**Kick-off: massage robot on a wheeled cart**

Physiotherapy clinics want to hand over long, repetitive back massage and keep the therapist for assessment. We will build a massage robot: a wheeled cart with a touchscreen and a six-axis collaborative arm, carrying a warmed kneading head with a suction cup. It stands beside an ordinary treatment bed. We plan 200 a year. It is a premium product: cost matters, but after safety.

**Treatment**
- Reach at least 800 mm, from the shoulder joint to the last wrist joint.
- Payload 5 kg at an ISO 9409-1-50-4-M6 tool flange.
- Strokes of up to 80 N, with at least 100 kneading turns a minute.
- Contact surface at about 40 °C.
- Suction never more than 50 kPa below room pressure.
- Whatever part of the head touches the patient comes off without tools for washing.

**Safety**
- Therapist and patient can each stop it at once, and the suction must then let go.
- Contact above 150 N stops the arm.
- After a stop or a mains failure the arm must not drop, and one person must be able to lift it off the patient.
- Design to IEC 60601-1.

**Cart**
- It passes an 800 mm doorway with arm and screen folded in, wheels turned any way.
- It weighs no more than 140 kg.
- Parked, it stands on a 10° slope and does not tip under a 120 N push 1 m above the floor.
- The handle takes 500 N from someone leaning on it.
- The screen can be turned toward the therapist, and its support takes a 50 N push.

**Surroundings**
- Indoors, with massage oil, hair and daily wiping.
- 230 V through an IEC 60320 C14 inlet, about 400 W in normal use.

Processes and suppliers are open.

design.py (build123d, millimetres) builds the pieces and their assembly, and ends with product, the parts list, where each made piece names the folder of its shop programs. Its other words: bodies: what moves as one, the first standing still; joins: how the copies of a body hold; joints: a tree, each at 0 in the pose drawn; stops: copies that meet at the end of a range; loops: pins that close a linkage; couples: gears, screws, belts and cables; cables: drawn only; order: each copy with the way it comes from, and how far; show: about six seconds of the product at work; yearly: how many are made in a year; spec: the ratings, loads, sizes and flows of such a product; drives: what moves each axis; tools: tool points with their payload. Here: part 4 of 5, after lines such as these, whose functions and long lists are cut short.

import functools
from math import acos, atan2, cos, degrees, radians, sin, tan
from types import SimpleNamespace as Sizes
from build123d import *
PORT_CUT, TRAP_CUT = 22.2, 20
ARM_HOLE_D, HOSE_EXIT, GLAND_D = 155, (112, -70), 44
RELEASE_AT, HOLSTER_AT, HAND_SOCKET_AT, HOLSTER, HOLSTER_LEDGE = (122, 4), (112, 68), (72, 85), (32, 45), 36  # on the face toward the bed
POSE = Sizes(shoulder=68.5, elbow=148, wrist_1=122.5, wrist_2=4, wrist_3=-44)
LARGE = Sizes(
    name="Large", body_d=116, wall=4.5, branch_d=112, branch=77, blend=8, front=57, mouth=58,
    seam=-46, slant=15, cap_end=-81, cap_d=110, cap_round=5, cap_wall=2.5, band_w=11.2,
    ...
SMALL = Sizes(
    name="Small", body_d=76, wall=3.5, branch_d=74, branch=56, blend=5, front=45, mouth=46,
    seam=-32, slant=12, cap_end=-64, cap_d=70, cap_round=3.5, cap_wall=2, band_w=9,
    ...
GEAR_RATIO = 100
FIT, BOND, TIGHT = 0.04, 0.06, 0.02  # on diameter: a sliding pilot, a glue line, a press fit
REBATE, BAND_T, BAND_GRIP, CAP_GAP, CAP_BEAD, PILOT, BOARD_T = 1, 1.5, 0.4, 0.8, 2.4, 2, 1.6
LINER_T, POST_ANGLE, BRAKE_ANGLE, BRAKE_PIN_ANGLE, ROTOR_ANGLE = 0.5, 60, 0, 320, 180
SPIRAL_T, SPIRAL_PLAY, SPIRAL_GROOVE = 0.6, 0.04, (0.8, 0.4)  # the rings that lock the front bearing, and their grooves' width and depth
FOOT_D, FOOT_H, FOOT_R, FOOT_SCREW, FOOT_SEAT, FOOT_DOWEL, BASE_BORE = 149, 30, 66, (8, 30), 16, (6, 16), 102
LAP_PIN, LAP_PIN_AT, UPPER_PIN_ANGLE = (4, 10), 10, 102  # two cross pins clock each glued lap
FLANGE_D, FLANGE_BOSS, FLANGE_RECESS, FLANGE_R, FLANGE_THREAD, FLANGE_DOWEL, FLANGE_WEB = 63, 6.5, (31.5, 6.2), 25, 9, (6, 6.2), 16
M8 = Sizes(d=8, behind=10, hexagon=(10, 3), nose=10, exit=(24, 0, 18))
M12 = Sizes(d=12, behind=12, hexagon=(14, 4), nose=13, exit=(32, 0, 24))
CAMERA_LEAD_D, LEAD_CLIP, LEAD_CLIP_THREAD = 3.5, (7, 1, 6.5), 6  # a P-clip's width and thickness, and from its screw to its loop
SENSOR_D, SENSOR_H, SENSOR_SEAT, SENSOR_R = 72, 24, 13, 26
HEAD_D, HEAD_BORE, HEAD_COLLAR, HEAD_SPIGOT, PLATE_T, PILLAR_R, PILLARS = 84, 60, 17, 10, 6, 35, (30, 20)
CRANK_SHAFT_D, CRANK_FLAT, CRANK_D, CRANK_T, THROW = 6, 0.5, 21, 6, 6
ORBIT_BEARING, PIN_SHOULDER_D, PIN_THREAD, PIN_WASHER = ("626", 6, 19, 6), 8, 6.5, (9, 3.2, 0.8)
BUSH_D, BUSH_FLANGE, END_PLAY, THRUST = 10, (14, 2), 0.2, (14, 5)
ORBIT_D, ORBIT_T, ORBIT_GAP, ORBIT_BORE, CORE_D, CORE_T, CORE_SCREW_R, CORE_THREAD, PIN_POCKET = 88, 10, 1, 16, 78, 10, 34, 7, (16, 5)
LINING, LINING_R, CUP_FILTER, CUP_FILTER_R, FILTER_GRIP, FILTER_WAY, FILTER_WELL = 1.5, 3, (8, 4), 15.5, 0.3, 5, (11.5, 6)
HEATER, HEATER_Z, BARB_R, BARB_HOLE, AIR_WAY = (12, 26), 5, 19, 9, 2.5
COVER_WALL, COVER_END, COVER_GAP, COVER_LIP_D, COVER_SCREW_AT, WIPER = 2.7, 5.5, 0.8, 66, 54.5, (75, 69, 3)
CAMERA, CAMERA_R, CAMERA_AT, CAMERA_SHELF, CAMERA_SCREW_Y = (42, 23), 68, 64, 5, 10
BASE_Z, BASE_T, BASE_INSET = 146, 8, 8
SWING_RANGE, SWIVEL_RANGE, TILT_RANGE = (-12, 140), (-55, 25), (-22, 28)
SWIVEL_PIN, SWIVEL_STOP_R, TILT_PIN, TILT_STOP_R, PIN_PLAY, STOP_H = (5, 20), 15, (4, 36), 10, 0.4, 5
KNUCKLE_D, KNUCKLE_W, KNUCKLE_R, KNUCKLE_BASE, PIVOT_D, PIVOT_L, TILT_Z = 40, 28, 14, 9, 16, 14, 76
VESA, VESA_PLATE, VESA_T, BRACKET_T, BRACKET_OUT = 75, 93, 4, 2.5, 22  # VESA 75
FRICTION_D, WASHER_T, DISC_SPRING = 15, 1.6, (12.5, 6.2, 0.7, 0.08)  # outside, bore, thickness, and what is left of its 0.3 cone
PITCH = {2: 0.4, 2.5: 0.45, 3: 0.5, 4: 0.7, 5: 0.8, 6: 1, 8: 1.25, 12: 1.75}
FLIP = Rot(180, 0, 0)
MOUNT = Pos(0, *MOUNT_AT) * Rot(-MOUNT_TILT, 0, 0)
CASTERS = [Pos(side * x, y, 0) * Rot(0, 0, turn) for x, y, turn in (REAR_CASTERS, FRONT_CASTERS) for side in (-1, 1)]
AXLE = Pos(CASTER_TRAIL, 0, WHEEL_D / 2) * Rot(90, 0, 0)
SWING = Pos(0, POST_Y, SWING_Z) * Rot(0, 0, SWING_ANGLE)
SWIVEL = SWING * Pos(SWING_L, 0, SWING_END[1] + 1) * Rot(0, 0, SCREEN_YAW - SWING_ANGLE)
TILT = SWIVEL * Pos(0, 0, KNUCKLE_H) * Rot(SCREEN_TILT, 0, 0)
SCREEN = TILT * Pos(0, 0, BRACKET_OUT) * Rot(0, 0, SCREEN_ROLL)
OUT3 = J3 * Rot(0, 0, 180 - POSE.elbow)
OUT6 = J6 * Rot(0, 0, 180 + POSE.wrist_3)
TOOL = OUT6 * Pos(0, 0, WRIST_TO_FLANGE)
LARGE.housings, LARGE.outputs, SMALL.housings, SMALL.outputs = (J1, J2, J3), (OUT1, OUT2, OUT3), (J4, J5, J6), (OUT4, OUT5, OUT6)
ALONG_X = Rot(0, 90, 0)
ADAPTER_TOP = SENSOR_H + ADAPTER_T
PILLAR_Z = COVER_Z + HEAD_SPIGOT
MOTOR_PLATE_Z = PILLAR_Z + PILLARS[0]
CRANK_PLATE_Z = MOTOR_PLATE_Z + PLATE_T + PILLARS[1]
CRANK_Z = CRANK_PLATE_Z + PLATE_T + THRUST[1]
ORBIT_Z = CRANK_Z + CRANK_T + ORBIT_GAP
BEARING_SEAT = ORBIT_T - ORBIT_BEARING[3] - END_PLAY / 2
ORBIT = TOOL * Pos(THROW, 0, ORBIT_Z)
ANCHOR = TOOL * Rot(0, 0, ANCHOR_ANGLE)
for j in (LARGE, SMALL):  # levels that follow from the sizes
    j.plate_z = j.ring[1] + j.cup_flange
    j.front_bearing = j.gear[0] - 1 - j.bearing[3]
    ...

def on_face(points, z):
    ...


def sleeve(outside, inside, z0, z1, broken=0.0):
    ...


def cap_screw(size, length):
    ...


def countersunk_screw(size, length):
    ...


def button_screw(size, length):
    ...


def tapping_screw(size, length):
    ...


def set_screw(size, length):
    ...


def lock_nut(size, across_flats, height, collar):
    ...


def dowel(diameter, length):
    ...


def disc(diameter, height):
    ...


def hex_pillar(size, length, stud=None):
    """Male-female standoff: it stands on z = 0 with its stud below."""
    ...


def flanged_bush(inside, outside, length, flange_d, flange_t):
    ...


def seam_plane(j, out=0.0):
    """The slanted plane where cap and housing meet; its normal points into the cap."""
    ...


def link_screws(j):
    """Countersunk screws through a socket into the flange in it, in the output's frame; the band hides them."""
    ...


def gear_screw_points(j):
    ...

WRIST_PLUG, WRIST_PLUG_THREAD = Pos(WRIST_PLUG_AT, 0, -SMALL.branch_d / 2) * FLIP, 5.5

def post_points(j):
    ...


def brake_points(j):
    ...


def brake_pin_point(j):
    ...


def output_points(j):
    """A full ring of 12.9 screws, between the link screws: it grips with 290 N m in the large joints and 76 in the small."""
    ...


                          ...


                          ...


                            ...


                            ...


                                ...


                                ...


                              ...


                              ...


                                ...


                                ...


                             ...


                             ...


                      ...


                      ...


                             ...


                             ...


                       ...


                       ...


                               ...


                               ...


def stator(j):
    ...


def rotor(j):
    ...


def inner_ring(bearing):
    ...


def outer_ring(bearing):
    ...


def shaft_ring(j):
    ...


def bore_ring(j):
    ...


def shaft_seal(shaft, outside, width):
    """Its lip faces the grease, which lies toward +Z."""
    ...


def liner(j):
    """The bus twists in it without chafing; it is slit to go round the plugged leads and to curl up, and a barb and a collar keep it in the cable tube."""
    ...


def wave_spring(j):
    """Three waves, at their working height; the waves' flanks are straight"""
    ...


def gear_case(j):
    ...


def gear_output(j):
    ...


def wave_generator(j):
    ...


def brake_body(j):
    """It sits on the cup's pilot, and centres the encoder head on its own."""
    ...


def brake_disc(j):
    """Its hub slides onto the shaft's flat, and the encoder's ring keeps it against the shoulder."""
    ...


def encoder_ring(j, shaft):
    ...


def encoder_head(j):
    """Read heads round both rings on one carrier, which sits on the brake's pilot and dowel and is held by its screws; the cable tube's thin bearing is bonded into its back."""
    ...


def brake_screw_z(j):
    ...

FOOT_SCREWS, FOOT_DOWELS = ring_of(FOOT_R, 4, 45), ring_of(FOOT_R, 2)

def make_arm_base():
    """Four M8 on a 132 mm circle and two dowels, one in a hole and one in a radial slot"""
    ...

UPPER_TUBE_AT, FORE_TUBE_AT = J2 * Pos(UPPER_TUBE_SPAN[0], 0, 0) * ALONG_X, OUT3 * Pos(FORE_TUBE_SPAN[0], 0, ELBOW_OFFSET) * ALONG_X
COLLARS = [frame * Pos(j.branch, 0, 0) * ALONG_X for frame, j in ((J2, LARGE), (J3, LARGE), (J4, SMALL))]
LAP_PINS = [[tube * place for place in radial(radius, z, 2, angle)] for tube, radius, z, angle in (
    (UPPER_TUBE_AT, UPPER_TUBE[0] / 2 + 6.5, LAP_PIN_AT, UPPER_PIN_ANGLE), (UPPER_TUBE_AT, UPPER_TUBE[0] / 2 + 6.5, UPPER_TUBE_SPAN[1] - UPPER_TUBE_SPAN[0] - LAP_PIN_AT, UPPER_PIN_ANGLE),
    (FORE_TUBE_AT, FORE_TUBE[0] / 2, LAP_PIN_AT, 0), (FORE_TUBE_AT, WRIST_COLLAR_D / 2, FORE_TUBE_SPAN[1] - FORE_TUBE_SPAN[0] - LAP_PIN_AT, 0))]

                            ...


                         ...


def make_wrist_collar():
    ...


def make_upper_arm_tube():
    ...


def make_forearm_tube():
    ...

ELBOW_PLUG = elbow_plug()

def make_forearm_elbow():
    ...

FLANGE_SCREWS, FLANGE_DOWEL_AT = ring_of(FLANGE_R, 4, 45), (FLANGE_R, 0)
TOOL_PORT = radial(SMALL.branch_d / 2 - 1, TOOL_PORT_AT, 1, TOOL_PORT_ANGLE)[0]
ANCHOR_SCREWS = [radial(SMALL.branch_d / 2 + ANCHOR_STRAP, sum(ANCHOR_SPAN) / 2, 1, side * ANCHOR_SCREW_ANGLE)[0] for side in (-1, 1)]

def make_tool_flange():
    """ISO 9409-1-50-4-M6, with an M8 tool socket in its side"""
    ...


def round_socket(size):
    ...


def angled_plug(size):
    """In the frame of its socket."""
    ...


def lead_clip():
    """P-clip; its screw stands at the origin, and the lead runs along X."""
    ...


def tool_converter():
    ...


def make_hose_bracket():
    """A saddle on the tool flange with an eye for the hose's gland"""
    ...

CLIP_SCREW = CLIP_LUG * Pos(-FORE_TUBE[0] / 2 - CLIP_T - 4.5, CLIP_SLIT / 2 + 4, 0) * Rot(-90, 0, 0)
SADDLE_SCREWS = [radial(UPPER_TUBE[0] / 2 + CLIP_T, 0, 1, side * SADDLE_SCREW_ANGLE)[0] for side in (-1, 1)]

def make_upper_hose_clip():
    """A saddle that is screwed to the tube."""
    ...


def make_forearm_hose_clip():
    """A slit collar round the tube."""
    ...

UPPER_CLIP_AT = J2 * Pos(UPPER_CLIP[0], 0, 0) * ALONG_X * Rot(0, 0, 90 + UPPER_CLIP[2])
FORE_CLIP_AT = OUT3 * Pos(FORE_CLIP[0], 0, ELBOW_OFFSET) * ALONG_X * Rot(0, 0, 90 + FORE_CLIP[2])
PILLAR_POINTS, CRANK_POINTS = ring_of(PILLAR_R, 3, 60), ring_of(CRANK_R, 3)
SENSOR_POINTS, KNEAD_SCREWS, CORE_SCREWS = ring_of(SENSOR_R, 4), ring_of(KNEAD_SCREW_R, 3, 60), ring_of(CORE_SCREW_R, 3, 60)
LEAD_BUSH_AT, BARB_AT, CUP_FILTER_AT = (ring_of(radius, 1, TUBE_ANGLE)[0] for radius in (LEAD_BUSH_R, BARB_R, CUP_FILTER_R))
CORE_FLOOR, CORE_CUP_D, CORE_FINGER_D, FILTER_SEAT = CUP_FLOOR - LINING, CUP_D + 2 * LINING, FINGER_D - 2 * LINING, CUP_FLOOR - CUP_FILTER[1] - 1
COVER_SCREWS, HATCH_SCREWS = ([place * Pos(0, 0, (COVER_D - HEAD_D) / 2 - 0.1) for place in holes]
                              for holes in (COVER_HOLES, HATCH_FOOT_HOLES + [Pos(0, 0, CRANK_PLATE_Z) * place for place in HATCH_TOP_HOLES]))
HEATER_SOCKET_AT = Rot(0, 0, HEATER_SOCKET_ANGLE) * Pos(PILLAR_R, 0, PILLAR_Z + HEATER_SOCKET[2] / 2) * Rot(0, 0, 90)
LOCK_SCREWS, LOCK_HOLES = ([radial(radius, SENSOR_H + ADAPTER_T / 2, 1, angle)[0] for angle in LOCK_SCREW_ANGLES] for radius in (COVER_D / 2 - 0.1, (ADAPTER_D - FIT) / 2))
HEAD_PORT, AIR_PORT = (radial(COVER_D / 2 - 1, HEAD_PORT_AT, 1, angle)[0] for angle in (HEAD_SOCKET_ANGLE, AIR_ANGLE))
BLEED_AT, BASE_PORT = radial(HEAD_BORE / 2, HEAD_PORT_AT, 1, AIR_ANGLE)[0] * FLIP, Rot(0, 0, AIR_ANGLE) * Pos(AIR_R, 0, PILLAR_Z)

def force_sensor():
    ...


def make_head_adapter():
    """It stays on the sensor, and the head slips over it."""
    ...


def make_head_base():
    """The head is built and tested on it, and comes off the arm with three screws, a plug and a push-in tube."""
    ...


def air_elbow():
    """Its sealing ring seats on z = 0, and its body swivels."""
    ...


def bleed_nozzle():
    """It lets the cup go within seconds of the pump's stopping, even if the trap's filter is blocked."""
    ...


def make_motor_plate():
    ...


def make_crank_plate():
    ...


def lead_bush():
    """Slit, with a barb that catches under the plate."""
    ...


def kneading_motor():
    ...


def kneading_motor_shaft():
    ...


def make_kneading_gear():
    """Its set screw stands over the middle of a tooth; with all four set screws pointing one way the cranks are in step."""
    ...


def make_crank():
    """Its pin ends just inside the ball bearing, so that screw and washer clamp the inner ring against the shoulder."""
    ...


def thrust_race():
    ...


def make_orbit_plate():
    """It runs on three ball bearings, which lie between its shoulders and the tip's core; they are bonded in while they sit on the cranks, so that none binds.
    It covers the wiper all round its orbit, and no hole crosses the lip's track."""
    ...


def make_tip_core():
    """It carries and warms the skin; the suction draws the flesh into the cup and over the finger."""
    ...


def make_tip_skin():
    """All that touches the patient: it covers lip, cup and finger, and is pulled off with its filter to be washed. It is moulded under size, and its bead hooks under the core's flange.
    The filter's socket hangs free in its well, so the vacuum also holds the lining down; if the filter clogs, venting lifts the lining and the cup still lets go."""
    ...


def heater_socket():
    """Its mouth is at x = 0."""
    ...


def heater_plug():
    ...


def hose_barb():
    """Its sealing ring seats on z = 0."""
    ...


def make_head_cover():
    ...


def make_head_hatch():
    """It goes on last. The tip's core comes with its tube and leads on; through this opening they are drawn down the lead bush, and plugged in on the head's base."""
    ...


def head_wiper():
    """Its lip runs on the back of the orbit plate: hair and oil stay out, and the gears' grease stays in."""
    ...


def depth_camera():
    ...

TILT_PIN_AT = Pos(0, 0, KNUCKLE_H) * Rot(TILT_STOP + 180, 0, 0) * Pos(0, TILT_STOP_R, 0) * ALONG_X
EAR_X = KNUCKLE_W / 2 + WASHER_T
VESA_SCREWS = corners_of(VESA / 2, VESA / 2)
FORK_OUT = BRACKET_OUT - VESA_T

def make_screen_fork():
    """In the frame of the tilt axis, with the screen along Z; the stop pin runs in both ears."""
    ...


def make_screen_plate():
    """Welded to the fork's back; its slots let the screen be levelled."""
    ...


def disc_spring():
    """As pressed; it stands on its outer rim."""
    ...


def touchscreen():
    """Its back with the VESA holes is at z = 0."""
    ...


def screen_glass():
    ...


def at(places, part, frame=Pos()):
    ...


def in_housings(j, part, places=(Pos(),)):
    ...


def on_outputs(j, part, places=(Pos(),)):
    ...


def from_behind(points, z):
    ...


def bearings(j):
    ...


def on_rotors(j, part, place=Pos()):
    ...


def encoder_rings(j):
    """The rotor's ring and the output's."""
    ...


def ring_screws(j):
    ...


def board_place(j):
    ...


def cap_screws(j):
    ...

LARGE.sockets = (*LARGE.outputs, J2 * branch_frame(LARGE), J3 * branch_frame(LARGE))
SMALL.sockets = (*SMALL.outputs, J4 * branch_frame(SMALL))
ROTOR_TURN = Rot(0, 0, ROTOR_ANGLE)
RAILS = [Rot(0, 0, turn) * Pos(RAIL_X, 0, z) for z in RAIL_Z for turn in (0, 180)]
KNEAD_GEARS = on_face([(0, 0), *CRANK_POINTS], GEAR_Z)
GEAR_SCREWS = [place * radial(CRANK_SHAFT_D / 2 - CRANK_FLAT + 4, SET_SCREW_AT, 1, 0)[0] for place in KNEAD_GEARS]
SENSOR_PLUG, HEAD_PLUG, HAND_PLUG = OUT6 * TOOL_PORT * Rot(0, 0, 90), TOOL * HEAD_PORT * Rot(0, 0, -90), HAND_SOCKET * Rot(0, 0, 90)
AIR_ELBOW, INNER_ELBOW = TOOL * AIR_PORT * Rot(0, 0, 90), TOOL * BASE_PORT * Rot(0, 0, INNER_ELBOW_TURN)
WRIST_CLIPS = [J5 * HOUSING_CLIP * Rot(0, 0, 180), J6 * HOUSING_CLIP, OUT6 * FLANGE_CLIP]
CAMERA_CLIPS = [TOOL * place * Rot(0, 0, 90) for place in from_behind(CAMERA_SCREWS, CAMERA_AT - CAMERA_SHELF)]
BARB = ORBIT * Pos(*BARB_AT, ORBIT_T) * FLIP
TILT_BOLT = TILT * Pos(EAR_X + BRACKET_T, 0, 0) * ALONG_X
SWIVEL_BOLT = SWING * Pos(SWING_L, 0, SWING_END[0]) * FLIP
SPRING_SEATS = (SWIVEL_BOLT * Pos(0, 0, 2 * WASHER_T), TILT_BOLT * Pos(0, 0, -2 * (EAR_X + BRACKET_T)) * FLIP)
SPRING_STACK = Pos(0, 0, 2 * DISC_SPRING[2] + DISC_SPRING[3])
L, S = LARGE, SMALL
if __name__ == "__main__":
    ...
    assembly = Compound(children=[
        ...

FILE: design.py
        SWIVEL * TILT_PIN_AT * Pos(0, 0, -TILT_PIN[1] / 2) * dowel(*TILT_PIN),  # Tilt pin-1
        *at([SWIVEL_BOLT, TILT * Pos(KNUCKLE_W / 2, 0, 0) * ALONG_X, TILT * Pos(-EAR_X, 0, 0) * ALONG_X], sleeve(FRICTION_D, 6.4, 0, WASHER_T)),  # Friction washer
        SWIVEL_BOLT * Pos(0, 0, WASHER_T) * sleeve(12, 6.4, 0, WASHER_T),  # Swivel washer-1
        *at([seat * Pos(0, 0, k * DISC_SPRING[2]) for seat in SPRING_SEATS for k in range(2)], disc_spring()),  # Disc spring
        SPRING_SEATS[0] * SPRING_STACK * cap_screw(6, 25),  # Swivel screw-1
        TILT * make_screen_fork(),  # Screen fork-1
        TILT * Pos(0, 0, FORK_OUT) * make_screen_plate(),  # Screen plate-1
        TILT_BOLT * cap_screw(6, 45),  # Tilt screw-1
        SPRING_SEATS[1] * SPRING_STACK * lock_nut(6, 10, 5.2, 1.8),  # Tilt nut-1
        SCREEN * touchscreen(),  # Touchscreen-1
        SCREEN * screen_glass(),  # Screen glass-1
        *at(from_behind(VESA_SCREWS, -VESA_T), button_screw(4, 10), SCREEN),  # Screen screw
        # arm: base and links
        MOUNT * make_arm_base(),  # Arm base-1
        *at(on_face(FOOT_DOWELS, -FOOT_DOWEL[1] / 2), dowel(*FOOT_DOWEL), MOUNT),  # Base dowel
        *at(on_face(FOOT_SCREWS, FOOT_SEAT), cap_screw(*FOOT_SCREW), MOUNT),  # Base screw
        COLLARS[0] * make_shoulder_collar(),  # Shoulder collar-1
        UPPER_TUBE_AT * make_upper_arm_tube(),  # Upper arm tube-1
        COLLARS[1] * make_elbow_collar(),  # Elbow collar-1
        OUT3 * make_forearm_elbow(),  # Forearm elbow-1
        OUT3 * ELBOW_PLUG * button_screw(4, 6),  # Elbow plug screw-1
        FORE_TUBE_AT * make_forearm_tube(),  # Forearm tube-1
        COLLARS[2] * make_wrist_collar(),  # Wrist collar-1
        *at([place * FLIP for lap in LAP_PINS for place in lap], dowel(*LAP_PIN)),  # Lap pin
        OUT6 * make_tool_flange(),  # Tool flange-1
        OUT6 * TOOL_PORT * round_socket(M8),  # Tool socket-1
        SENSOR_PLUG * angled_plug(M8),  # Angled plug-1
        *at(WRIST_CLIPS + CAMERA_CLIPS, lead_clip()),  # Lead clip
        *at([place * Pos(0, 0, LEAD_CLIP[1]) for place in WRIST_CLIPS], button_screw(3, 6)),  # Lead clip screw
        TOOL * Pos(0, 0, -FLANGE_WEB) * tool_converter(),  # Tool converter-1
        ANCHOR * make_hose_bracket(),  # Hose bracket-1
        *at(ANCHOR_SCREWS, button_screw(4, 10), ANCHOR),  # Bracket screw
        UPPER_CLIP_AT * make_upper_hose_clip(),  # Upper hose clip-1
        FORE_CLIP_AT * make_forearm_hose_clip(),  # Forearm hose clip-1
        *at(SADDLE_SCREWS, button_screw(3, 6), UPPER_CLIP_AT),  # Saddle screw
        FORE_CLIP_AT * CLIP_SCREW * tapping_screw(2.9, 13),  # Clip screw-1
        # arm: base, shoulder and elbow joints
        *in_housings(L, make_large_housing()),  # Large housing
        *in_housings(L, make_large_motor_cup()),  # Large motor cup
        *in_housings(L, wave_spring(L), [Pos(0, 0, L.rear_bearing - L.spring[1])]),  # Large wave spring
        *in_housings(L, outer_ring(L.bearing), bearings(L)),  # Large bearing outer ring
        *in_housings(L, inner_ring(L.bearing), bearings(L)),  # Large bearing inner ring
        *in_housings(L, stator(L)),  # Large stator
        *in_housings(L, rotor(L)),  # Large rotor
        *on_rotors(L, make_large_rotor_shaft()),  # Large rotor shaft
        *in_housings(L, make_large_bearing_plate()),  # Large bearing plate
        *in_housings(L, shaft_ring(L)),  # Large shaft retaining ring
        *in_housings(L, bore_ring(L)),  # Large bore retaining ring
        *in_housings(L, shaft_seal(L.bearing[1], *L.seal), [Pos(0, 0, L.seal_z)]),  # Large shaft seal
        *on_outputs(L, shaft_seal(*L.nose, L.seal[1]), [Pos(0, 0, L.nose_top) * FLIP]),  # Large nose seal
        *on_rotors(L, wave_generator(L)),  # Large wave generator
        *in_housings(L, gear_case(L)),  # Large gear case
        *on_outputs(L, gear_output(L)),  # Large gear output
        *in_housings(L, cap_screw(*L.gear_screw), on_face(gear_screw_points(L), L.gear[1])),  # Large gear screw
        *on_outputs(L, make_large_output_flange()),  # Large output flange
        *on_outputs(L, make_large_cable_tube()),  # Large cable tube
        *on_outputs(L, liner(L)),  # Large liner
        *on_outputs(L, cap_screw(*L.output_screw), on_face(output_points(L), L.mouth + L.socket)),  # Large output screw
        *in_housings(L, dowel(*L.brake_pin), from_behind([brake_pin_point(L)], L.cup_back[0] + L.brake_pin_seat)),  # Large brake dowel
        *in_housings(L, brake_body(L)),  # Large brake
        *on_rotors(L, brake_disc(L)),  # Large brake disc
        *on_rotors(L, encoder_ring(L, L.shaft_d), encoder_rings(L)[0]),  # Large motor encoder ring
        *in_housings(L, encoder_ring(L, L.tail[1] - TIGHT), [ROTOR_TURN * encoder_rings(L)[1]]),  # Large output encoder ring
        *in_housings(L, set_screw(*L.ring_screw), ring_screws(L)),  # Large ring screw
        *in_housings(L, outer_ring(L.tail), [Pos(0, 0, L.tail_z)]),  # Large tail bearing outer ring
        *on_outputs(L, inner_ring(L.tail), [Pos(0, 0, L.tail_z)]),  # Large tail bearing inner ring
        *in_housings(L, encoder_head(L)),  # Large encoder head
        *in_housings(L, cap_screw(*L.brake_screw), from_behind(brake_points(L), brake_screw_z(L))),  # Large brake screw
        *in_housings(L, hex_pillar(L.post_screw, L.posts[0]), from_behind(post_points(L), L.cup_back[0])),  # Large board standoff
        *in_housings(L, make_large_driver_board(), [board_place(L)]),  # Large driver board
        *in_housings(L, hex_pillar(L.post_screw, L.posts[1]), from_behind(post_points(L), L.board_z - BOARD_T)),  # Large cap standoff
        *in_housings(L, make_large_cap_gasket(), [seam_plane(L).location]),  # Large cap gasket
        *in_housings(L, make_large_cap()),  # Large cap
        *in_housings(L, cap_screw(L.post_screw, L.cap_screw), cap_screws(L)),  # Large cap screw
        *at([socket * place for socket in L.sockets for place in link_screws(L)], countersunk_screw(*L.link_screw)),  # Large link screw
        *on_outputs(L, make_large_band()),  # Large band
        *at(L.sockets[3:], make_large_band()),  # Large cover band
        # arm: wrist joints
        *in_housings(S, make_small_housing()),  # Small housing
        *in_housings(S, set_screw(3, 4), [WRIST_PLUG]),  # Wrist plug screw
        *in_housings(S, make_small_motor_cup()),  # Small motor cup
        *in_housings(S, wave_spring(S), [Pos(0, 0, S.rear_bearing - S.spring[1])]),  # Small wave spring
        *in_housings(S, outer_ring(S.bearing), bearings(S)),  # Small bearing outer ring
        *in_housings(S, inner_ring(S.bearing), bearings(S)),  # Small bearing inner ring
        *in_housings(S, stator(S)),  # Small stator
        *in_housings(S, rotor(S)),  # Small rotor
        *on_rotors(S, make_small_rotor_shaft()),  # Small rotor shaft
        *in_housings(S, make_small_bearing_plate()),  # Small bearing plate
        *in_housings(S, shaft_ring(S)),  # Small shaft retaining ring
        *in_housings(S, bore_ring(S)),  # Small bore retaining ring
        *in_housings(S, shaft_seal(S.bearing[1], *S.seal), [Pos(0, 0, S.seal_z)]),  # Small shaft seal
        *on_outputs(S, shaft_seal(*S.nose, S.seal[1]), [Pos(0, 0, S.nose_top) * FLIP]),  # Small nose seal
        *on_rotors(S, wave_generator(S)),  # Small wave generator
        *in_housings(S, gear_case(S)),  # Small gear case
        *on_outputs(S, gear_output(S)),  # Small gear output
        *in_housings(S, cap_screw(*S.gear_screw), on_face(gear_screw_points(S), S.gear[1])),  # Small gear screw
        *on_outputs(S, make_small_output_flange()),  # Small output flange
        *on_outputs(S, make_small_cable_tube()),  # Small cable tube
        *on_outputs(S, liner(S)),  # Small liner
        *on_outputs(S, cap_screw(*S.output_screw), on_face(output_points(S), S.mouth + S.socket)),  # Small output screw
        *in_housings(S, dowel(*S.brake_pin), from_behind([brake_pin_point(S)], S.cup_back[0] + S.brake_pin_seat)),  # Small brake dowel
        *in_housings(S, brake_body(S)),  # Small brake
        *on_rotors(S, brake_disc(S)),  # Small brake disc
        *on_rotors(S, encoder_ring(S, S.shaft_d), encoder_rings(S)[0]),  # Small motor encoder ring
        *in_housings(S, encoder_ring(S, S.tail[1] - TIGHT), [ROTOR_TURN * encoder_rings(S)[1]]),  # Small output encoder ring
        *in_housings(S, set_screw(*S.ring_screw), ring_screws(S)),  # Small ring screw
        *in_housings(S, outer_ring(S.tail), [Pos(0, 0, S.tail_z)]),  # Small tail bearing outer ring
        *on_outputs(S, inner_ring(S.tail), [Pos(0, 0, S.tail_z)]),  # Small tail bearing inner ring
        *in_housings(S, encoder_head(S)),  # Small encoder head
        *in_housings(S, cap_screw(*S.brake_screw), from_behind(brake_points(S), brake_screw_z(S))),  # Small brake screw
        *in_housings(S, hex_pillar(S.post_screw, S.posts[0]), from_behind(post_points(S), S.cup_back[0])),  # Small board standoff
        *in_housings(S, make_small_driver_board(), [board_place(S)]),  # Small driver board
        *in_housings(S, hex_pillar(S.post_screw, S.posts[1]), from_behind(post_points(S), S.board_z - BOARD_T)),  # Small cap standoff
        *in_housings(S, make_small_cap_gasket(), [seam_plane(S).location]),  # Small cap gasket
        *in_housings(S, make_small_cap()),  # Small cap
        *in_housings(S, cap_screw(S.post_screw, S.cap_screw), cap_screws(S)),  # Small cap screw
        *at([socket * place for socket in S.sockets for place in link_screws(S)], countersunk_screw(*S.link_screw)),  # Small link screw
        *on_outputs(S, make_small_band()),  # Small band
        *at(S.sockets[3:], make_small_band()),  # Small cover band
        # kneading head
        TOOL * Pos(*FLANGE_DOWEL_AT, -FLANGE_DOWEL[1]) * dowel(FLANGE_DOWEL[0], 12),  # Flange dowel-1
        TOOL * force_sensor(),  # Force sensor-1
        *at(on_face(FLANGE_SCREWS, SENSOR_SEAT), cap_screw(6, 20), TOOL),  # Sensor screw
        TOOL * make_head_adapter(),  # Head adapter-1
        *at(on_face(SENSOR_POINTS, ADAPTER_TOP), cap_screw(4, 14), TOOL),  # Adapter screw
        TOOL * make_head_base(),  # Head base-1
        *at(LOCK_SCREWS, countersunk_screw(4, 16), TOOL),  # Head screw
        TOOL * HEAD_PORT * round_socket(M12),  # Head socket-1
        HEAD_PLUG * angled_plug(M12),  # Head plug-1
        TOOL * HEATER_SOCKET_AT * heater_socket(),  # Heater socket-1
        TOOL * HEATER_SOCKET_AT * heater_plug(),  # Heater plug-1
        *at([AIR_ELBOW, INNER_ELBOW], air_elbow()),  # Air elbow
        TOOL * BLEED_AT * bleed_nozzle(),  # Bleed nozzle-1
        *at(on_face(PILLAR_POINTS, PILLAR_Z), hex_pillar(4, PILLARS[0]), TOOL),  # Long pillar
        *at(on_face(PILLAR_POINTS, MOTOR_PLATE_Z + PLATE_T), hex_pillar(4, PILLARS[1], 12), TOOL),  # Short pillar
        TOOL * Pos(0, 0, MOTOR_PLATE_Z) * make_motor_plate(),  # Motor plate-1
        TOOL * Pos(*LEAD_BUSH_AT, MOTOR_PLATE_Z + PLATE_T) * lead_bush(),  # Lead bush-1
        TOOL * Pos(0, 0, CRANK_PLATE_Z) * make_crank_plate(),  # Crank plate-1
        *at(on_face(PILLAR_POINTS, CRANK_PLATE_Z + PLATE_T), cap_screw(4, 14), TOOL),  # Plate screw
        *at(on_face(CRANK_POINTS, MOTOR_PLATE_Z + PLATE_T) + from_behind(CRANK_POINTS, CRANK_PLATE_Z), flanged_bush(CRANK_SHAFT_D + 0.02, BUSH_D, PLATE_T - 1, *BUSH_FLANGE), TOOL),  # Crank bush
        *at(on_face(CRANK_POINTS, CRANK_PLATE_Z + PLATE_T), thrust_race(), TOOL),  # Thrust bearing housing race
        *at(from_behind(CRANK_POINTS, CRANK_Z), thrust_race(), TOOL),  # Thrust bearing shaft race
        TOOL * Pos(0, 0, MOTOR_PLATE_Z) * kneading_motor(),  # Kneading motor-1
        TOOL * Pos(0, 0, MOTOR_PLATE_Z) * kneading_motor_shaft(),  # Kneading motor shaft-1
        *at(on_face(KNEAD_SCREWS, MOTOR_PLATE_Z + PLATE_T), countersunk_screw(3, 10), TOOL),  # Motor screw
        *at(KNEAD_GEARS, make_kneading_gear(), TOOL),  # Kneading gear
        *at(GEAR_SCREWS, set_screw(3, 4), TOOL),  # Gear set screw
        *at(on_face(CRANK_POINTS, CRANK_Z), make_crank(), TOOL),  # Crank
        *at(on_face(CRANK_POINTS, BEARING_SEAT), inner_ring(ORBIT_BEARING), ORBIT),  # Orbit bearing inner ring
        *at(on_face(CRANK_POINTS, BEARING_SEAT), outer_ring(ORBIT_BEARING), ORBIT),  # Orbit bearing outer ring
        *at(on_face(CRANK_POINTS, BEARING_SEAT + ORBIT_BEARING[3]), sleeve(*PIN_WASHER[:2], 0, PIN_WASHER[2]), ORBIT),  # Pin washer
        *at(on_face(CRANK_POINTS, BEARING_SEAT + ORBIT_BEARING[3] + PIN_WASHER[2]), cap_screw(3, 6), ORBIT),  # Pin screw
        ORBIT * make_orbit_plate(),  # Orbit plate-1
        ORBIT * Pos(0, 0, ORBIT_T) * make_tip_core(),  # Tip core-1
        ORBIT * Pos(0, 0, ORBIT_T + HEATER_Z) * disc(HEATER[0] - BOND, HEATER[1] - 1),  # Tip heater-1
        BARB * hose_barb(),  # Hose barb-1
        *at(on_face(CORE_SCREWS, ORBIT_T + CORE_T), countersunk_screw(3, 16), ORBIT),  # Core screw
        ORBIT * Pos(0, 0, ORBIT_T) * make_tip_skin(),  # Tip skin-1
        ORBIT * Pos(*CUP_FILTER_AT, ORBIT_T + FILTER_SEAT) * disc(*CUP_FILTER),  # Cup filter-1
        TOOL * make_head_cover(),  # Head cover-1
        TOOL * make_head_hatch(),  # Head hatch-1
        TOOL * Pos(0, 0, ORBIT_Z - COVER_GAP) * head_wiper(),  # Head wiper-1
        *at(COVER_SCREWS + HATCH_SCREWS, countersunk_screw(3, 8), TOOL),  # Cover screw
        TOOL * Pos(CAMERA_R, 0, CAMERA_AT) * depth_camera(),  # Depth camera-1
        *at([place * Pos(0, 0, LEAD_CLIP[1]) for place in CAMERA_CLIPS], cap_screw(3, 10)),  # Camera screw
    ])


# ================================================================ the product
WHITE, WHITE_PAINT, BLUE, STEEL_PAINT = "#eceeea plastic", "#e9ebe7 paint", "#84b4d8 plastic", "grey paint"
ALU, CAST_ALU, STEEL = "aluminium 6061-T6", "aluminium A356", "mild steel S235"
AXES = ("base", "shoulder", "elbow", "wrist 1", "wrist 2", "wrist 3")
LINKS = ("cart", "shoulder link", "upper arm", "forearm", "wrist link 1", "wrist link 2", "head")
HOUSED_IN, OUTPUT_ON = (1, 2, 2, 3, 4, 5), (0, 1, 3, 4, 5, 6)  # for each joint, the links that carry its housing and its output
JOINTS = [(j, k) for j in (LARGE, SMALL) for k in range(3)]
SHELVES = ("Lower shelf", "Middle shelf", "Upper shelf")
UP, DOWN = [0, 0, 1], [0, 0, -1]


def made(name, material, finish, like=None):
    return {name: {"folder": (like or name).lower().replace(" ", "_"), "material": material, "finish": finish}}


def bought(name, sold_as, material=None, finish=None, grams=None, threads=None, flexible=None):
    words = {"bought": sold_as, "material": material, "finish": finish, "grams": grams, "threads": threads, "flexible": flexible}
    return {name: {key: value for key, value in words.items() if value is not None}}


def thread(male, d, z0, z1, points=((0, 0),), pitch=None):
    return [{"male": male, "d": d, "pitch": pitch or PITCH[d], "from": [x, y, z0], "to": [x, y, z1]} for x, y in points]


def standard(norm, size, length):
    return f"{norm} M{size}x{length}"


def pillar(name, size, length, stud=None):
    threads = thread(True, size, 0, -(stud or 2 * size)) + thread(False, size, length, max(length - 3 * size, 1.5))
    return bought(name, f"hex standoff M{size} x {length}, male-female", "brass C360", "nickel", threads=threads)


def panel_unit(name, nut_name, sold_as, d, pitch, behind, nut_h, finish, grams):
    return {**bought(name, sold_as, "PC", finish, grams, thread(True, d, 0, -behind, pitch=pitch)),
            **bought(nut_name, f"panel nut M{round(d)} x {pitch}", "PA6", "black plastic", threads=thread(False, d, 0, nut_h, pitch=pitch))}


def connector(socket, plug, size, rating, socket_grams, plug_grams):
    front = (size.d, size.hexagon[1], size.nose)
    return [bought(socket, f"M{size.d} panel socket, {rating}", "brass C360", "nickel", socket_grams, thread(True, size.d, 0, -size.behind, pitch=1) + thread(True, *front, pitch=1)),
            bought(plug, f"angled M{size.d} plug, {rating}", "TPU", "black plastic", plug_grams, thread(False, *front, pitch=1))]


def joint_pieces(j):
    n, grams = j.name, j.grams
    encoder = f"dual magnetic ring encoder {j.encoder[0]} mm, SPI, absolute on the rotor, absolute with a non-volatile turn count on the output"
    tail, (_, height, free, newtons) = "sealed ball bearing {}, {} x {} x {}".format(*j.tail), j.spring
    ring_thread = lambda shaft: [{"male": False, "d": j.ring_screw[0], "pitch": PITCH[j.ring_screw[0]], "from": [j.brake[2] - 4, 0, j.encoder[1] / 2], "to": [shaft / 2, 0, j.encoder[1] / 2]}]
    return [
        made(f"{n} housing", CAST_ALU, WHITE_PAINT), made(f"{n} motor cup", ALU, "aluminium"), made(f"{n} bearing plate", ALU, "aluminium"),
        made(f"{n} rotor shaft", "steel C45", "steel"), made(f"{n} output flange", ALU, "aluminium"), made(f"{n} cable tube", ALU, "aluminium"),
        made(f"{n} cap", "ABS", BLUE), made(f"{n} band", "rubber NBR", "#55585c rubber"), made(f"{n} driver board", "FR4", "green"),
        made(f"{n} cover band", "rubber NBR", "#e9ebe7 rubber", f"{n} band"), made(f"{n} cap gasket", "foam", "#55585c rubber"),
        bought(f"{n} liner", f"slit snap-in cable sleeve {j.tube[1]} x {LINER_T}", "PTFE", "white plastic", flexible=True),
        bought(f"{n} wave spring", f"wave spring washer for bearing {j.bearing[0]}, {free} free, {newtons} N at {height}", "spring steel", "blackened steel"),
        bought(f"{n} shaft retaining ring", f"spiral retaining ring for a shaft of {j.bearing[1]}, {SPIRAL_T} thick", "spring steel", "blackened steel"),
        bought(f"{n} bore retaining ring", f"spiral retaining ring for a bore of {j.bearing[2]}, {SPIRAL_T} thick", "spring steel", "blackened steel"),
        bought(f"{n} brake dowel", "ISO2338 {}x{}".format(*j.brake_pin)),
        bought(f"{n} shaft seal", f"radial shaft seal {j.bearing[1]} x {j.seal[0]} x {j.seal[1]}", "rubber NBR", "black rubber"),
        bought(f"{n} nose seal", f"radial shaft seal {j.nose[0]} x {j.nose[1]} x {j.seal[1]}", "rubber NBR", "black rubber"),
        bought(f"{n} tail bearing outer ring", tail, "bearing steel 100Cr6", "steel"), bought(f"{n} tail bearing inner ring", tail, "bearing steel 100Cr6", "steel"),
        bought(f"{n} bearing outer ring", f"BEARING {j.bearing[0]}"), bought(f"{n} bearing inner ring", f"BEARING {j.bearing[0]}"),
        bought(f"{n} stator", j.motor_name, "copper", "copper", grams["stator"]), bought(f"{n} rotor", j.motor_name, "steel", "blackened steel", grams["rotor"]),
        bought(f"{n} wave generator", j.gear_name, "steel", "steel", grams["wave"]), bought(f"{n} gear case", j.gear_name, "steel", "steel", grams["case"]),
        bought(f"{n} gear output", j.gear_name, "steel", "steel", grams["output"], thread(False, j.output_screw[0], j.mouth, j.mouth - 10, output_points(j))),
        bought(f"{n} brake", j.brake_name, "steel", "zinc steel", grams["brake"]), bought(f"{n} brake disc", j.brake_name, "steel", "blackened steel", grams["disc"]),
        bought(f"{n} encoder head", encoder, "aluminium", "black paint", grams["head"]),
        bought(f"{n} motor encoder ring", encoder, "aluminium", "dark grey paint", grams["motor_ring"], ring_thread(j.shaft_d)),
        bought(f"{n} output encoder ring", encoder, "aluminium", "dark grey paint", grams["output_ring"], ring_thread(j.tail[1])),
        pillar(f"{n} board standoff", j.post_screw, j.posts[0]), pillar(f"{n} cap standoff", j.post_screw, j.posts[1]),
        bought(f"{n} gear screw", standard("ISO4762", *j.gear_screw)), bought(f"{n} output screw", standard("ISO4762", *j.output_screw)),
        bought(f"{n} brake screw", standard("ISO4762", *j.brake_screw)), bought(f"{n} cap screw", standard("ISO4762", j.post_screw, j.cap_screw)),
        bought(f"{n} ring screw", standard("ISO4026", *j.ring_screw)), bought(f"{n} link screw", standard("ISO10642", *j.link_screw), finish="zinc steel")]


CASTER_NAME, INLET_NAME = "twin-wheel medical castor 100 mm with total lock, M12 stem, 80 kg", "IEC C14 inlet 250 V 10 A with 6.3 A fuse and lit two-pole switch with an auxiliary contact"
STOP_NAME, KNOB_NAME = "emergency stop button 16 mm, latching, two normally closed contacts", "rotary encoder with knob, panel mount"
SCREEN_NAME, MOTOR_NAME = "touchscreen monitor 15.6 inch 24 V 15 W with speakers, VESA 75", "brushless gear motor 37 mm 24 V 15 W, 120 rpm, 1 N m, with driver and encoder"
HAND_NAME = "patient's hand stop switch with two normally closed contacts, panel holster, and a coiled lead 16 x 450 that stretches to 2.5 m"
PIECES = [
    *joint_pieces(LARGE), *joint_pieces(SMALL),
    *[made(name, STEEL, STEEL_PAINT) for name in ("Base plate", "Upright", "Shelf rail", "Top plate", "Cheek", "Ballast", "Rear ballast")],
    *[made(name, STEEL, "zinc steel") for name in ("Arm plate", *SHELVES, "Door frame")],
    *[made(name, STEEL, "black paint") for name in ("Screen fork", "Screen plate")], made("Deck plate", STEEL, "#eceeea paint"), made("Post", STEEL, "chrome"), made("Post foot", ALU, "aluminium"),
    *[made(name, "ABS", WHITE) for name in ("Rear shell", "Front shell", "Deck", "Door", "Lid", "Grip", "Hood wall", "Hood floor", "Seam strip", "Foot block", "Top block")],
    made("Post clamp", ALU, "black paint"), made("Swing arm", ALU, WHITE_PAINT), made("Knuckle", ALU, "black paint"), made("Cable duct", "PA12", "black plastic"),
    *[made(name, ALU, WHITE_PAINT) for name in ("Arm base", "Shoulder collar", "Elbow collar", "Wrist collar", "Upper arm tube", "Forearm tube")],
    made("Forearm elbow", CAST_ALU, WHITE_PAINT), made("Tool flange", ALU, "aluminium"),
    made("Upper hose clip", "PA12", "#e6e8d6 plastic"), *[made(name, "PA12", WHITE) for name in ("Forearm hose clip", "Head cover", "Head hatch", "Hose bracket")],
    made("Head adapter", ALU, "aluminium"), made("Head base", ALU, "aluminium"), made("Motor plate", ALU, "aluminium"), made("Crank plate", ALU, "aluminium"),
    made("Tip core", ALU, "aluminium"), made("Tip skin", "silicone", "#b9bdc0 rubber"),
    made("Kneading gear", "steel C45", "steel"), made("Crank", "steel C45", "steel"), made("Orbit plate", ALU, "aluminium"),
    bought("Caster stem", CASTER_NAME, "steel", "zinc steel", 110, thread(True, 12, BASE_Z, BASE_Z + 24)), bought("Caster fork", CASTER_NAME, "PA6", "#dcdcd4 plastic", 260),
    bought("Caster wheels", CASTER_NAME, "PA6", "#c8c8c0 plastic", 150), bought("Caster tyre", CASTER_NAME, "TPU", "#484b52 rubber", 60),
    bought("Arm supply", "switching power supply 230 V to 48 V 750 W, enclosed", "aluminium", "aluminium", 1640),
    bought("Auxiliary supply", "switching power supply 230 V to 24 V 150 W, enclosed", "aluminium", "aluminium", 480),
    bought("Mains filter", "medical mains filter 250 V 10 A with terminals", "steel", "zinc steel", 220),
    bought("Arm controller", "collaborative robot controller 48 V 20 A with CAN, safety inputs and two-channel force and speed monitoring", "aluminium", "dark grey paint", 1300),
    bought("Computer", "fanless computer 24 V 40 W", "aluminium", "black paint", 900),
    bought("Safety relay", "two-channel safety relay 24 V with an enabling input, off-delayed twin contactors 48 V 25 A, an instant 24 V 6 A output and instant twin signal contacts for stop and enabling", "PC", "yellow plastic", 520),
    bought("Backup unit", "DC UPS module 48 V 20 A with charger, 15 A output fuse, 24 V 2 A output, mains-fail contact and shut-off timer", "aluminium", "dark grey paint", 330),
    bought("Battery", "NiMH battery pack 48 V 0.8 Ah with a 15 A fuse and a thermal cut-out", "ABS V0", "black plastic", 600),
    bought("Battery isolator", "two-pole DC contactor 60 V 25 A, normally open, coil 24 V 2 W", "PBT-GF30", "black plastic", 170),
    bought("Speed module", "motor speed module 24 V 1 W with a 0 to 10 V output, a counter input and RS485", "PC", "grey plastic", 60),
    bought("Head fuse block", "terminal block, 8 ways, with a 2 A and a 1 A fuse 5 x 20", "PA6", "grey plastic", 60),
    bought("Vacuum regulator", "electronic vacuum regulator 24 V 3 W with pressure sensor, 1 to 80 kPa", "aluminium", "aluminium", 250),
    bought("Relief valve", "spring-loaded vacuum relief valve, sealed at 40 kPa", "aluminium", "aluminium", 60),
    bought("Braking resistor", "braking resistor 10 ohm 100 W, aluminium case", "aluminium", "brass", 130),
    bought("Suction pump", "diaphragm vacuum pump 24 V 12 W", "PA6-GF30", "black plastic", 420),
    bought("Vent valve", "3/2 solenoid valve 24 V 3 W for vacuum, open to the air when off", "PA6-GF30", "black plastic", 70),
    bought("Output module", "output module 24 V 5 A with four switched outputs, an analogue output, and pressure and thermistor inputs", "PC", "grey plastic", 260),
    bought("Earth washer", "toothed washer DIN 6798 A 4.3", "spring steel", "zinc steel"), bought("Earth lug", "angled ring terminal M4 for 1.5 mm2", "copper", "zinc steel"),
    bought("Fan", "fan 80 x 25, 24 V 2 W", "PBT-GF30", "black plastic", 80), bought("Dust filter", "magnet-framed dust filter 92 x 92, ferrite magnet strip", "ferrite magnet", "black plastic", 15),
    bought("Caster nut", "weld nut DIN 929 M12", "steel", "steel", threads=thread(False, 12, 0, 10)), bought("Block washer", "wide washer 4.3 x 16 x 1.5", "steel", "zinc steel"),
    bought("Mains inlet", INLET_NAME, "PA6", "black plastic", 30), bought("Mains switch", INLET_NAME, "PC", "#35c24a plastic", 3),
    bought("Mains plug", "IEC C13 plug of the mains cord, 250 V 10 A", "PVC", "black plastic", 30),
    bought("Hand switch", HAND_NAME, "ABS", "#a3161f plastic", 60),
    *[panel_unit(*words) for words in (
        ("Water trap", "Trap nut", "water trap with filter for a suction line, panel mount", TRAP_CUT - 0.2, 1.5, 16, 5, "clear", 35),
        ("Stop button", "Stop button nut", STOP_NAME, 16, 1, 14, 4, "#5a1418 plastic", 22),
        ("Start button", "Start button nut", "lit push button 19 mm 24 V", 19, 1, 14, 3, "#3fcf72 plastic", 18),
        ("Release button", "Release button nut", "lit push button 19 mm 24 V, two normally open contacts", 19, 1, 14, 3, "#e0b020 plastic", 18),
        ("Holster", "Holster nut", HAND_NAME, HOLSTER[0], 1.5, 16, 5, WHITE, 20),
        ("Service port", "Port nut", "USB socket, panel mount", PORT_CUT - 0.2, 1, 16, 4, "black plastic", 12),
        ("Suction control", "Suction control nut", KNOB_NAME, 10, 0.75, 12, 3, WHITE, 14),
        ("Hose gland", "Hose gland nut", "gland for corrugated hose 33 mm, with a clip that locks in its ribs", GLAND_D, 1.5, 16, 7, "#55585c plastic", 30))],
    bought("Stop button head", STOP_NAME, "PC", "#a3161f plastic", 6), bought("Suction knob", KNOB_NAME, "ABS", WHITE, 8),
    bought("Post plug", "tube plug 28 x 2", "LDPE", "black plastic"), bought("Swivel bush", "PTFE-lined steel flanged bush 16 x 18 x 12", "steel", "zinc steel"),
    *[bought(name, f"hardened dowel pin ISO 8734, {d} m6 x {length}", "bearing steel 100Cr6", "steel") for name, (d, length) in (("Swivel pin", SWIVEL_PIN), ("Tilt pin", TILT_PIN))],
    bought("Friction washer", "fibre friction washer 15 x 6.4 x 1.6", "phenolic laminate", "brown plastic"), bought("Disc spring", "disc spring DIN 2093 A 12.5, 660 N", "spring steel", "blackened steel"),
    bought("Swing brake", "set screw M6 x 6 with nylon tip", "steel", "blackened steel", threads=thread(True, 6, 0, -6)),
    bought("Touchscreen", SCREEN_NAME, "ABS", "#dfe5ea plastic", 2000, thread(False, 4, 0, 8, VESA_SCREWS)), bought("Screen glass", SCREEN_NAME, "glass", "#71808e paint", 200),
    *connector("Tool socket", "Angled plug", M8, "8 poles, 30 V 1.5 A", 6, 8), *connector("Head socket", "Head plug", M12, "8 poles, 30 V 2 A", 14, 20),
    *connector("Hand switch socket", "Hand switch plug", M12, "4 poles, 60 V 4 A", 14, 20),
    bought("Hand switch socket nut", "panel nut M12 x 1", "brass C360", "nickel", threads=thread(False, M12.d, 0, 3, pitch=1)),
    bought("Lead clip", f"P-clip for a lead of {CAMERA_LEAD_D}, M3", "PA6", "black plastic"),
    bought("Tool converter", "potted DC-DC converter 18-75 V to 24 V 1 A, current-limited, with leads", "aluminium", "black paint", 18),
    bought("Air elbow", "push-in swivel elbow M5 with sealing ring, for a 4 mm tube", "brass C360", "nickel", 6, thread(True, 5, 0, -4)),

    bought("Bleed nozzle", "screw-in orifice M5 x 4, bore 0.3", "brass C360", "brass", threads=thread(True, 5, 0, -4)),
    *[bought(f"Thrust bearing {side} race", "thrust ball bearing F6-14M, 6 x 14 x 5", "bearing steel 100Cr6", "steel") for side in ("housing", "shaft")],
    *[bought(f"Orbit bearing {side} ring", f"BEARING {ORBIT_BEARING[0]}") for side in ("inner", "outer")],
    *[bought(f"Heater {half}", "keyed wire-to-wire connector, 4 poles at 1.25, 125 V 1 A, with friction lock", "PA6", "white plastic") for half in ("socket", "plug")],
    bought("Cup filter", "porous filter plug 8 x 4 of sintered PE, 10 micron, repels oil and water, for one patient", "HDPE", "white plastic"),
    bought("Pin washer", "wide washer ISO 7093, 3.2 x 9 x 0.8", "steel", "zinc steel"), bought("Head wiper", "axial lip seal 69 x 75 x 4.2", "rubber NBR", "black rubber"),
    bought("Force sensor", "six-axis force and torque sensor 500 N 20 N m, 24 V 2 W, CAN, ISO 9409-1-50-4-M6", "aluminium", "dark grey paint", 250, thread(False, 4, SENSOR_H, SENSOR_H - 8, SENSOR_POINTS)),
    bought("Kneading motor", MOTOR_NAME, "steel", "zinc steel", 190, thread(False, 3, 0, -6, KNEAD_SCREWS)), bought("Kneading motor shaft", MOTOR_NAME, "steel", "steel", 10),
    bought("Crank bush", "sintered bronze flanged bush 6 x 10 x 7", "sintered bronze", "bronze"),
    bought("Lead bush", "snap-in cable bush 8 x 10 x 6", "PA6", "black plastic"),
    bought("Hose barb", "hose barb M5 with sealing ring, for a tube of 2.5 bore", "brass C360", "nickel", threads=thread(True, 5, 0, -5)),
    bought("Tip heater", "PTC heater cartridge 24 V 10 W, 43 C, with thermistor and thermal fuse", "aluminium", "aluminium", 7),
    bought("Depth camera", "depth camera 42 x 42 x 23, USB 5 V 2 W", "aluminium", "black paint", 60, thread(False, 3, 0, 5, [(0, -CAMERA_SCREW_Y), (0, CAMERA_SCREW_Y)])),
    bought("Rating plate", "self-adhesive rating plate 80 x 50 x 0.5, blank", "aluminium", "aluminium"), bought("Elbow plug screw", "ISO7380 M4x6", finish="zinc steel"),
    bought("Door screw", "ISO10642 M3x8", finish="zinc steel"), bought("Saddle screw", "ISO7380 M3x6", finish="zinc steel"),
    bought("Clamp screw", "ISO4762 M5x20", finish="zinc steel"), bought("Clamp set screw", "ISO4026 M6x8", finish="zinc steel"),
    pillar("Long pillar", 4, PILLARS[0]), pillar("Short pillar", 4, PILLARS[1], 12),
    *[bought(name, sold_as) for name, sold_as in {
        "Arm plate screw": "ISO4762 M6x25", "Ballast screw": "ISO4762 M8x70", "Rear ballast screw": "ISO4762 M8x110", "Shelf screw": "ISO4762 M5x10", "Unit screw": "ISO4762 M4x6",
        "Fan screw": "ISO4762 M4x30", "Earth stud": "ISO4762 M4x20", "Earth nut": "ISO4032 M4", "Foot block screw": "TAPPING 4.2x25", "Top block screw": "ISO4762 M4x30",
        "Inlet screw": "ISO7380 M3x16", "Inlet nut": "ISO10511 M3", "Deck screw": "ISO10642 M4x16", "Magnet": "MAGNET 10x2", "Post foot screw": "ISO4762 M5x14",
        "Post set screw": "ISO4026 M6x6", "Duct screw": "ISO7380 M3x16", "Swivel washer": "ISO7089 M6",
        "Swivel screw": "ISO4762 M6x25", "Tilt screw": "ISO4762 M6x45", "Tilt nut": "ISO7040 M6", "Screen screw": "ISO7380 M4x10", "Base dowel": "ISO2338 6x16",
        "Base screw": "ISO4762 M8x30", "Clip screw": "TAPPING 2.9x13", "Flange dowel": "ISO2338 6x12", "Sensor screw": "ISO4762 M6x20", "Adapter screw": "ISO4762 M4x14",
        "Plate screw": "ISO4762 M4x14", "Motor screw": "ISO10642 M3x10", "Gear set screw": "ISO4026 M3x4", "Core screw": "ISO10642 M3x16", "Cover screw": "ISO10642 M3x8",
        "Camera screw": "ISO4762 M3x10", "Lead clip screw": "ISO7380 M3x6", "Pin screw": "ISO4762 M3x6", "Wrist plug screw": "ISO4026 M3x4",
        "Lap pin": "ISO2338 4x10", "Head screw": "ISO10642 M4x16", "Bracket screw": "ISO7380 M4x10"}.items()]]


def copies(name, count, batch=0):
    """The names of a piece's copies, count at a time."""
    return [f"{name}-{batch * count + k + 1}" for k in range(count)]


def one(*names):
    return [f"{name}-1" for name in names]


def of_joint(j, k, *names):
    counts = {"gear screw": j.gear_screws, "output screw": j.output_screws, "link screw": j.screws, **dict.fromkeys(("brake screw", "cap screw", "board standoff", "cap standoff"), 3),
              **dict.fromkeys(("bearing outer ring", "bearing inner ring", "ring screw"), 2)}
    return [copy for name in names for copy in copies(f"{j.name} {name}", counts.get(name, 1), k)]


def spot(place):
    return [round(v, 3) for v in place.position]


def way(place, x=0, y=0, z=1):
    """A direction of a frame, in the product."""
    return [round(v, 5) for v in ((place * Pos(x, y, z)).position - place.position).normalized()]


# ---------------------------------------------------------------- what moves as one
bodies = {link: [] for link in LINKS}
for n, (j, k) in enumerate(JOINTS):
    bodies[LINKS[HOUSED_IN[n]]] += of_joint(j, k, "housing", "motor cup", "wave spring", "bearing outer ring", "stator", "bearing plate", "gear case", "gear screw", "brake", "encoder head",
                                            "brake screw", "board standoff", "driver board", "cap standoff", "cap", "cap screw", "cap gasket", "shaft seal", "tail bearing outer ring",
                                            "bore retaining ring", "brake dowel")
    bodies[LINKS[OUTPUT_ON[n]]] += of_joint(j, k, "gear output", "output flange", "cable tube", "liner", "output screw", "output encoder ring", "link screw", "band", "nose seal",
                                            "tail bearing inner ring") + of_joint(j, k, "ring screw")[1:]
    bodies[f"{AXES[n]} rotor"] = of_joint(j, k, "rotor", "rotor shaft", "bearing inner ring", "shaft retaining ring", "wave generator", "brake disc",
                                          "motor encoder ring") + of_joint(j, k, "ring screw")[:1]
bodies["upper arm"] += one("Shoulder collar", "Upper arm tube", "Elbow collar", "Upper hose clip") + copies("Saddle screw", 2) + of_joint(LARGE, 3, "link screw") + of_joint(LARGE, 4, "link screw")
bodies["upper arm"] += copies("Lap pin", 4) + copies("Large cover band", 2)
bodies["forearm"] += one("Forearm elbow", "Elbow plug screw", "Forearm tube", "Wrist collar", "Forearm hose clip", "Clip screw", "Small cover band")
bodies["forearm"] += copies("Lap pin", 4, 1) + of_joint(SMALL, 3, "link screw")
bodies["head"] += one("Tool flange", "Tool converter", "Tool socket", "Angled plug", "Hose bracket", "Flange dowel", "Force sensor", "Head adapter", "Head base", "Head socket", "Head plug",
                      "Heater socket", "Heater plug", "Bleed nozzle", "Motor plate", "Lead bush", "Crank plate", "Kneading motor", "Head cover", "Head hatch", "Head wiper", "Depth camera")
bodies["head"] += ["Hose gland-2", "Hose gland nut-2", "Lead clip-4", "Lead clip-5"] + [
    copy for name, count in (("Sensor screw", 4), ("Adapter screw", 4), ("Long pillar", 3), ("Short pillar", 3), ("Air elbow", 2), ("Plate screw", 3), ("Crank bush", 6), ("Motor screw", 3),
                             ("Cover screw", 7), ("Camera screw", 2), ("Bracket screw", 2), ("Head screw", 3), ("Thrust bearing housing race", 3))
    for copy in copies(name, count)]
for k, link in enumerate(LINKS[-3:], 1):
    bodies[link] += [f"Lead clip-{k}", f"Lead clip screw-{k}"]
for k, link in enumerate(LINKS[3:6], 1):
    bodies[link] += [f"Wrist plug screw-{k}"]
bodies["kneading shaft"] = one("Kneading motor shaft", "Kneading gear", "Gear set screw")
bodies |= {f"crank {k}": [f"Kneading gear-{k + 1}", f"Gear set screw-{k + 1}", *[f"{name}-{k}" for name in (
    "Crank", "Thrust bearing shaft race", "Orbit bearing inner ring", "Pin washer", "Pin screw")]] for k in (1, 2, 3)}
bodies["tip"] = one("Orbit plate", "Tip core", "Tip heater", "Hose barb", "Tip skin", "Cup filter") + copies("Core screw", 3) + copies("Orbit bearing outer ring", 3)
bodies["swing arm"] = one("Swing arm", "Swing brake", "Cable duct", "Swivel bush", "Swivel pin") + copies("Duct screw", 2)
bodies["knuckle"] = one("Knuckle", "Swivel screw", "Swivel washer", "Tilt pin") + copies("Friction washer", 3) + copies("Disc spring", 2)
bodies["screen"] = one("Screen fork", "Screen plate", "Tilt screw", "Tilt nut", "Touchscreen", "Screen glass") + copies("Screen screw", 4) + copies("Disc spring", 2, 1)
for k in range(4):
    bodies[f"caster {k + 1}"] = [f"Caster fork-{k + 1}"]
    bodies[f"wheel {k + 1}"] = [f"Caster wheels-{k + 1}", *copies("Caster tyre", 2, k)]


# ---------------------------------------------------------------- joints and drives
def hinge(name, on, moves, place, **words):
    return {"name": name, "type": "hinge", "on": on, "moves": moves, "at": spot(place), "axis": way(place), **words}


# These are the arm's own ranges. On the cart the software keeps the arm off deck, screen and head, the tip over the bed and within 400 mm of the cart's middle plane,
# the base within 50 degrees and the wrist within a quarter turn of the working pose, which the hose's loops allow
# Stretched level with the full 5 kg the shoulder carries 105 N m, which it may for a short time only; with the head alone it stays within its rating.
RANGES = ((-360, 360), (-180 - POSE.shoulder, 180 - POSE.shoulder), (POSE.elbow - 160, POSE.elbow + 160), (-360, 360), (-360, 360), (-360, 360))
joints, couples, drives = [], [], []
for n, (j, k) in enumerate(JOINTS):
    frame, (rated, peak) = j.housings[k], j.torque
    joints += [hinge(AXES[n], LINKS[n], LINKS[n + 1], frame, range=list(RANGES[n])), hinge(f"{AXES[n]} motor", LINKS[HOUSED_IN[n]], f"{AXES[n]} rotor", frame)]
    couples.append({"follows": f"{AXES[n]} motor", "drive": AXES[n], "ratio": GEAR_RATIO if n < 2 else -GEAR_RATIO, "between": of_joint(j, k, "wave generator", "gear output"), "unit": True})
    drives.append({"joint": AXES[n], "by": of_joint(j, k, "stator", "rotor"), "rated": rated, "peak": peak, "speed": 100, "brake": True})
CRANK_AXES = [TOOL * place for place in on_face(CRANK_POINTS, CRANK_Z)]
PIN_AXES = [ORBIT * place for place in on_face(CRANK_POINTS, ORBIT_T / 2)]
joints += [
    hinge("knead", "head", "kneading shaft", TOOL * Pos(0, 0, MOTOR_PLATE_Z)),
    *[hinge(f"crank {k + 1}", "head", f"crank {k + 1}", place) for k, place in enumerate(CRANK_AXES)],
    hinge("orbit", "crank 1", "tip", PIN_AXES[0]),
    # the swing arm's weight keeps it on the clamp; it lifts off once its brake screw is slackened
    hinge("screen swing", "cart", "swing arm", SWING, range=list(SWING_RANGE), holds_by=["Swing brake-1", "Post-1"], lifts_off=True),
    hinge("screen swivel", "swing arm", "knuckle", SWIVEL, range=list(SWIVEL_RANGE), holds_by=["Friction washer-1", "Swing arm-1"]),
    hinge("screen tilt", "knuckle", "screen", TILT * ALONG_X, range=list(TILT_RANGE), holds_by=["Friction washer-2", "Screen fork-1"]),
    *[hinge(f"caster swivel {k + 1}", "cart", f"caster {k + 1}", caster * Pos(0, 0, BASE_Z - 20)) for k, caster in enumerate(CASTERS)],
    *[hinge(f"caster wheel {k + 1}", f"caster {k + 1}", f"wheel {k + 1}", caster * AXLE) for k, caster in enumerate(CASTERS)]]
couples += [{"follows": f"crank {k}", "drive": "knead", "ratio": -1, "between": [f"Kneading gear-{k + 1}", "Kneading gear-1"]} for k in (1, 2, 3)]
drives.append({"joint": "knead", "by": one("Kneading motor", "Kneading motor shaft"), "rated": 1, "peak": 2, "speed": 720})
stops = [{"joint": joint, "at": end, "between": [groove, pin]} for joint, ends, groove, pin in (
    ("screen swing", SWING_RANGE, "Swing arm-1", "Post clamp-1"), ("screen swivel", SWIVEL_RANGE, "Knuckle-1", "Swivel pin-1"), ("screen tilt", TILT_RANGE, "Screen fork-1", "Tilt pin-1")) for end in ends]

# ---------------------------------------------------------------- joins
# The welds are MIG. Glue is epoxy in the arm, retaining compound on the tail bearings, the orbit bearings, the stop pins and the bleed nozzle,
# and on the shells an elastic adhesive
# The screws of the arm and the head, the set screws and the swivel screw go in with thread locker.
# Bushes, dowels and bearing seats are drawn at their nominal sizes; their interference lies in their tolerance classes
joins = [[upright, plate, "weld"] for upright in copies("Upright", 4) for plate in one("Base plate", "Top plate")]
joins += [[f"Shelf rail-{k + 1}", f"Upright-{u}", "weld"] for k in range(len(RAILS)) for u in ((1, 4), (2, 3))[k % 2]]
joins += [[cheek, "Top plate-1", "weld"] for cheek in copies("Cheek", 2)] + [[weld_nut, "Base plate-1", "weld"] for weld_nut in copies("Caster nut", 4)]
joins += [[strip, "Rear shell-1", "glue"] for strip in copies("Seam strip", 2)]
for k, shell in enumerate(one("Rear shell", "Front shell")):
    joins += [[part, shell, "glue"] for part in copies("Foot block", 4, k) + copies("Top block", 2, k)]
joins += [[magnet, "Door-1" if k < 2 else "Lid-1", "glue"] for k, magnet in enumerate(copies("Magnet", 6))]
joins += [[magnet, "Door frame-1" if k < 2 else "Deck plate-1", "magnet"] for k, magnet in enumerate(copies("Magnet", 6))]
joins += [[*one(a, b), how] for a, b, how in (
    ("Door frame", "Rear shell", "glue"), ("Grip", "Deck plate", "glue"), ("Deck plate", "Deck", "glue"), ("Hood wall", "Grip", "glue"), ("Hood floor", "Deck", "glue"),
    ("Mains plug", "Mains inlet", "press"), ("Dust filter", "Base plate", "magnet"), ("Hand switch", "Holster", "rests"),
    ("Post plug", "Post", "press"), ("Post clamp", "Post", "clamp"), ("Swivel bush", "Swing arm", "press"), ("Swivel pin", "Swing arm", "glue"),
    ("Tilt pin", "Knuckle", "glue"), ("Screen fork", "Screen plate", "weld"),
    ("Upper arm tube", "Shoulder collar", "glue"), ("Upper arm tube", "Elbow collar", "glue"), ("Forearm tube", "Forearm elbow", "glue"), ("Forearm tube", "Wrist collar", "glue"),
    ("Suction knob", "Suction control", "press"), ("Forearm hose clip", "Forearm tube", "clamp"), ("Flange dowel", "Tool flange", "press"),
    ("Tip heater", "Tip core", "glue"), ("Tip skin", "Tip core", "snap"), ("Head wiper", "Head cover", "glue"), ("Bleed nozzle", "Head base", "glue"), ("Tool converter", "Tool flange", "glue"),
    ("Cup filter", "Tip skin", "press"), ("Heater socket", "Head base", "glue"), ("Lead bush", "Motor plate", "snap"), ("Rating plate", "Rear shell", "glue"))]
joins += [[pin, tube, "glue"] for k, tube in enumerate(one("Upper arm tube", "Forearm tube")) for pin in copies("Lap pin", 4, k)]
joins += [[pin, "Arm plate-1", "press"] for pin in copies("Base dowel", 2)]
joins += [[bush, plate, "press"] for k, plate in enumerate(one("Motor plate", "Crank plate")) for bush in copies("Crank bush", 3, k)]
joins += [[ring, "Orbit plate-1", "glue"] for ring in copies("Orbit bearing outer ring", 3)]
for j, k in JOINTS:
    joins += [[*of_joint(j, k, a, b), how] for a, b, how in (
        ("stator", "motor cup", "glue"), ("rotor", "rotor shaft", "glue"), ("wave generator", "rotor shaft", "press"), ("shaft seal", "bearing plate", "press"),
        ("nose seal", "gear output", "press"), ("cable tube", "output flange", "glue"), ("liner", "cable tube", "snap"), ("tail bearing outer ring", "encoder head", "glue"),
        ("cap gasket", "housing", "glue"), ("brake dowel", "motor cup", "press"))]
    joins += [[ring, *of_joint(j, k, "rotor shaft"), "press"] for ring in of_joint(j, k, "bearing inner ring")]


# ---------------------------------------------------------------- order of assembly
def put(names, direction=None, travel=None):
    names = [names] if isinstance(names, str) else names
    return {"put": names, "from": direction, "travel": travel} if direction else {"put": names}


def group(name, *steps):
    return {"group": name, "steps": list(steps)}


def screw_in(name, places, frame=Pos(), first=0, travel=20):
    """One step for each of a ring of screws that point different ways."""
    return [put(f"{name}-{first + k + 1}", way(frame * place), travel) for k, place in enumerate(places)]


def lock_socket(j, k):
    return screw_in(f"{j.name} link screw", link_screws(j), j.sockets[k], k * j.screws, j.link_screw[1] + 3)
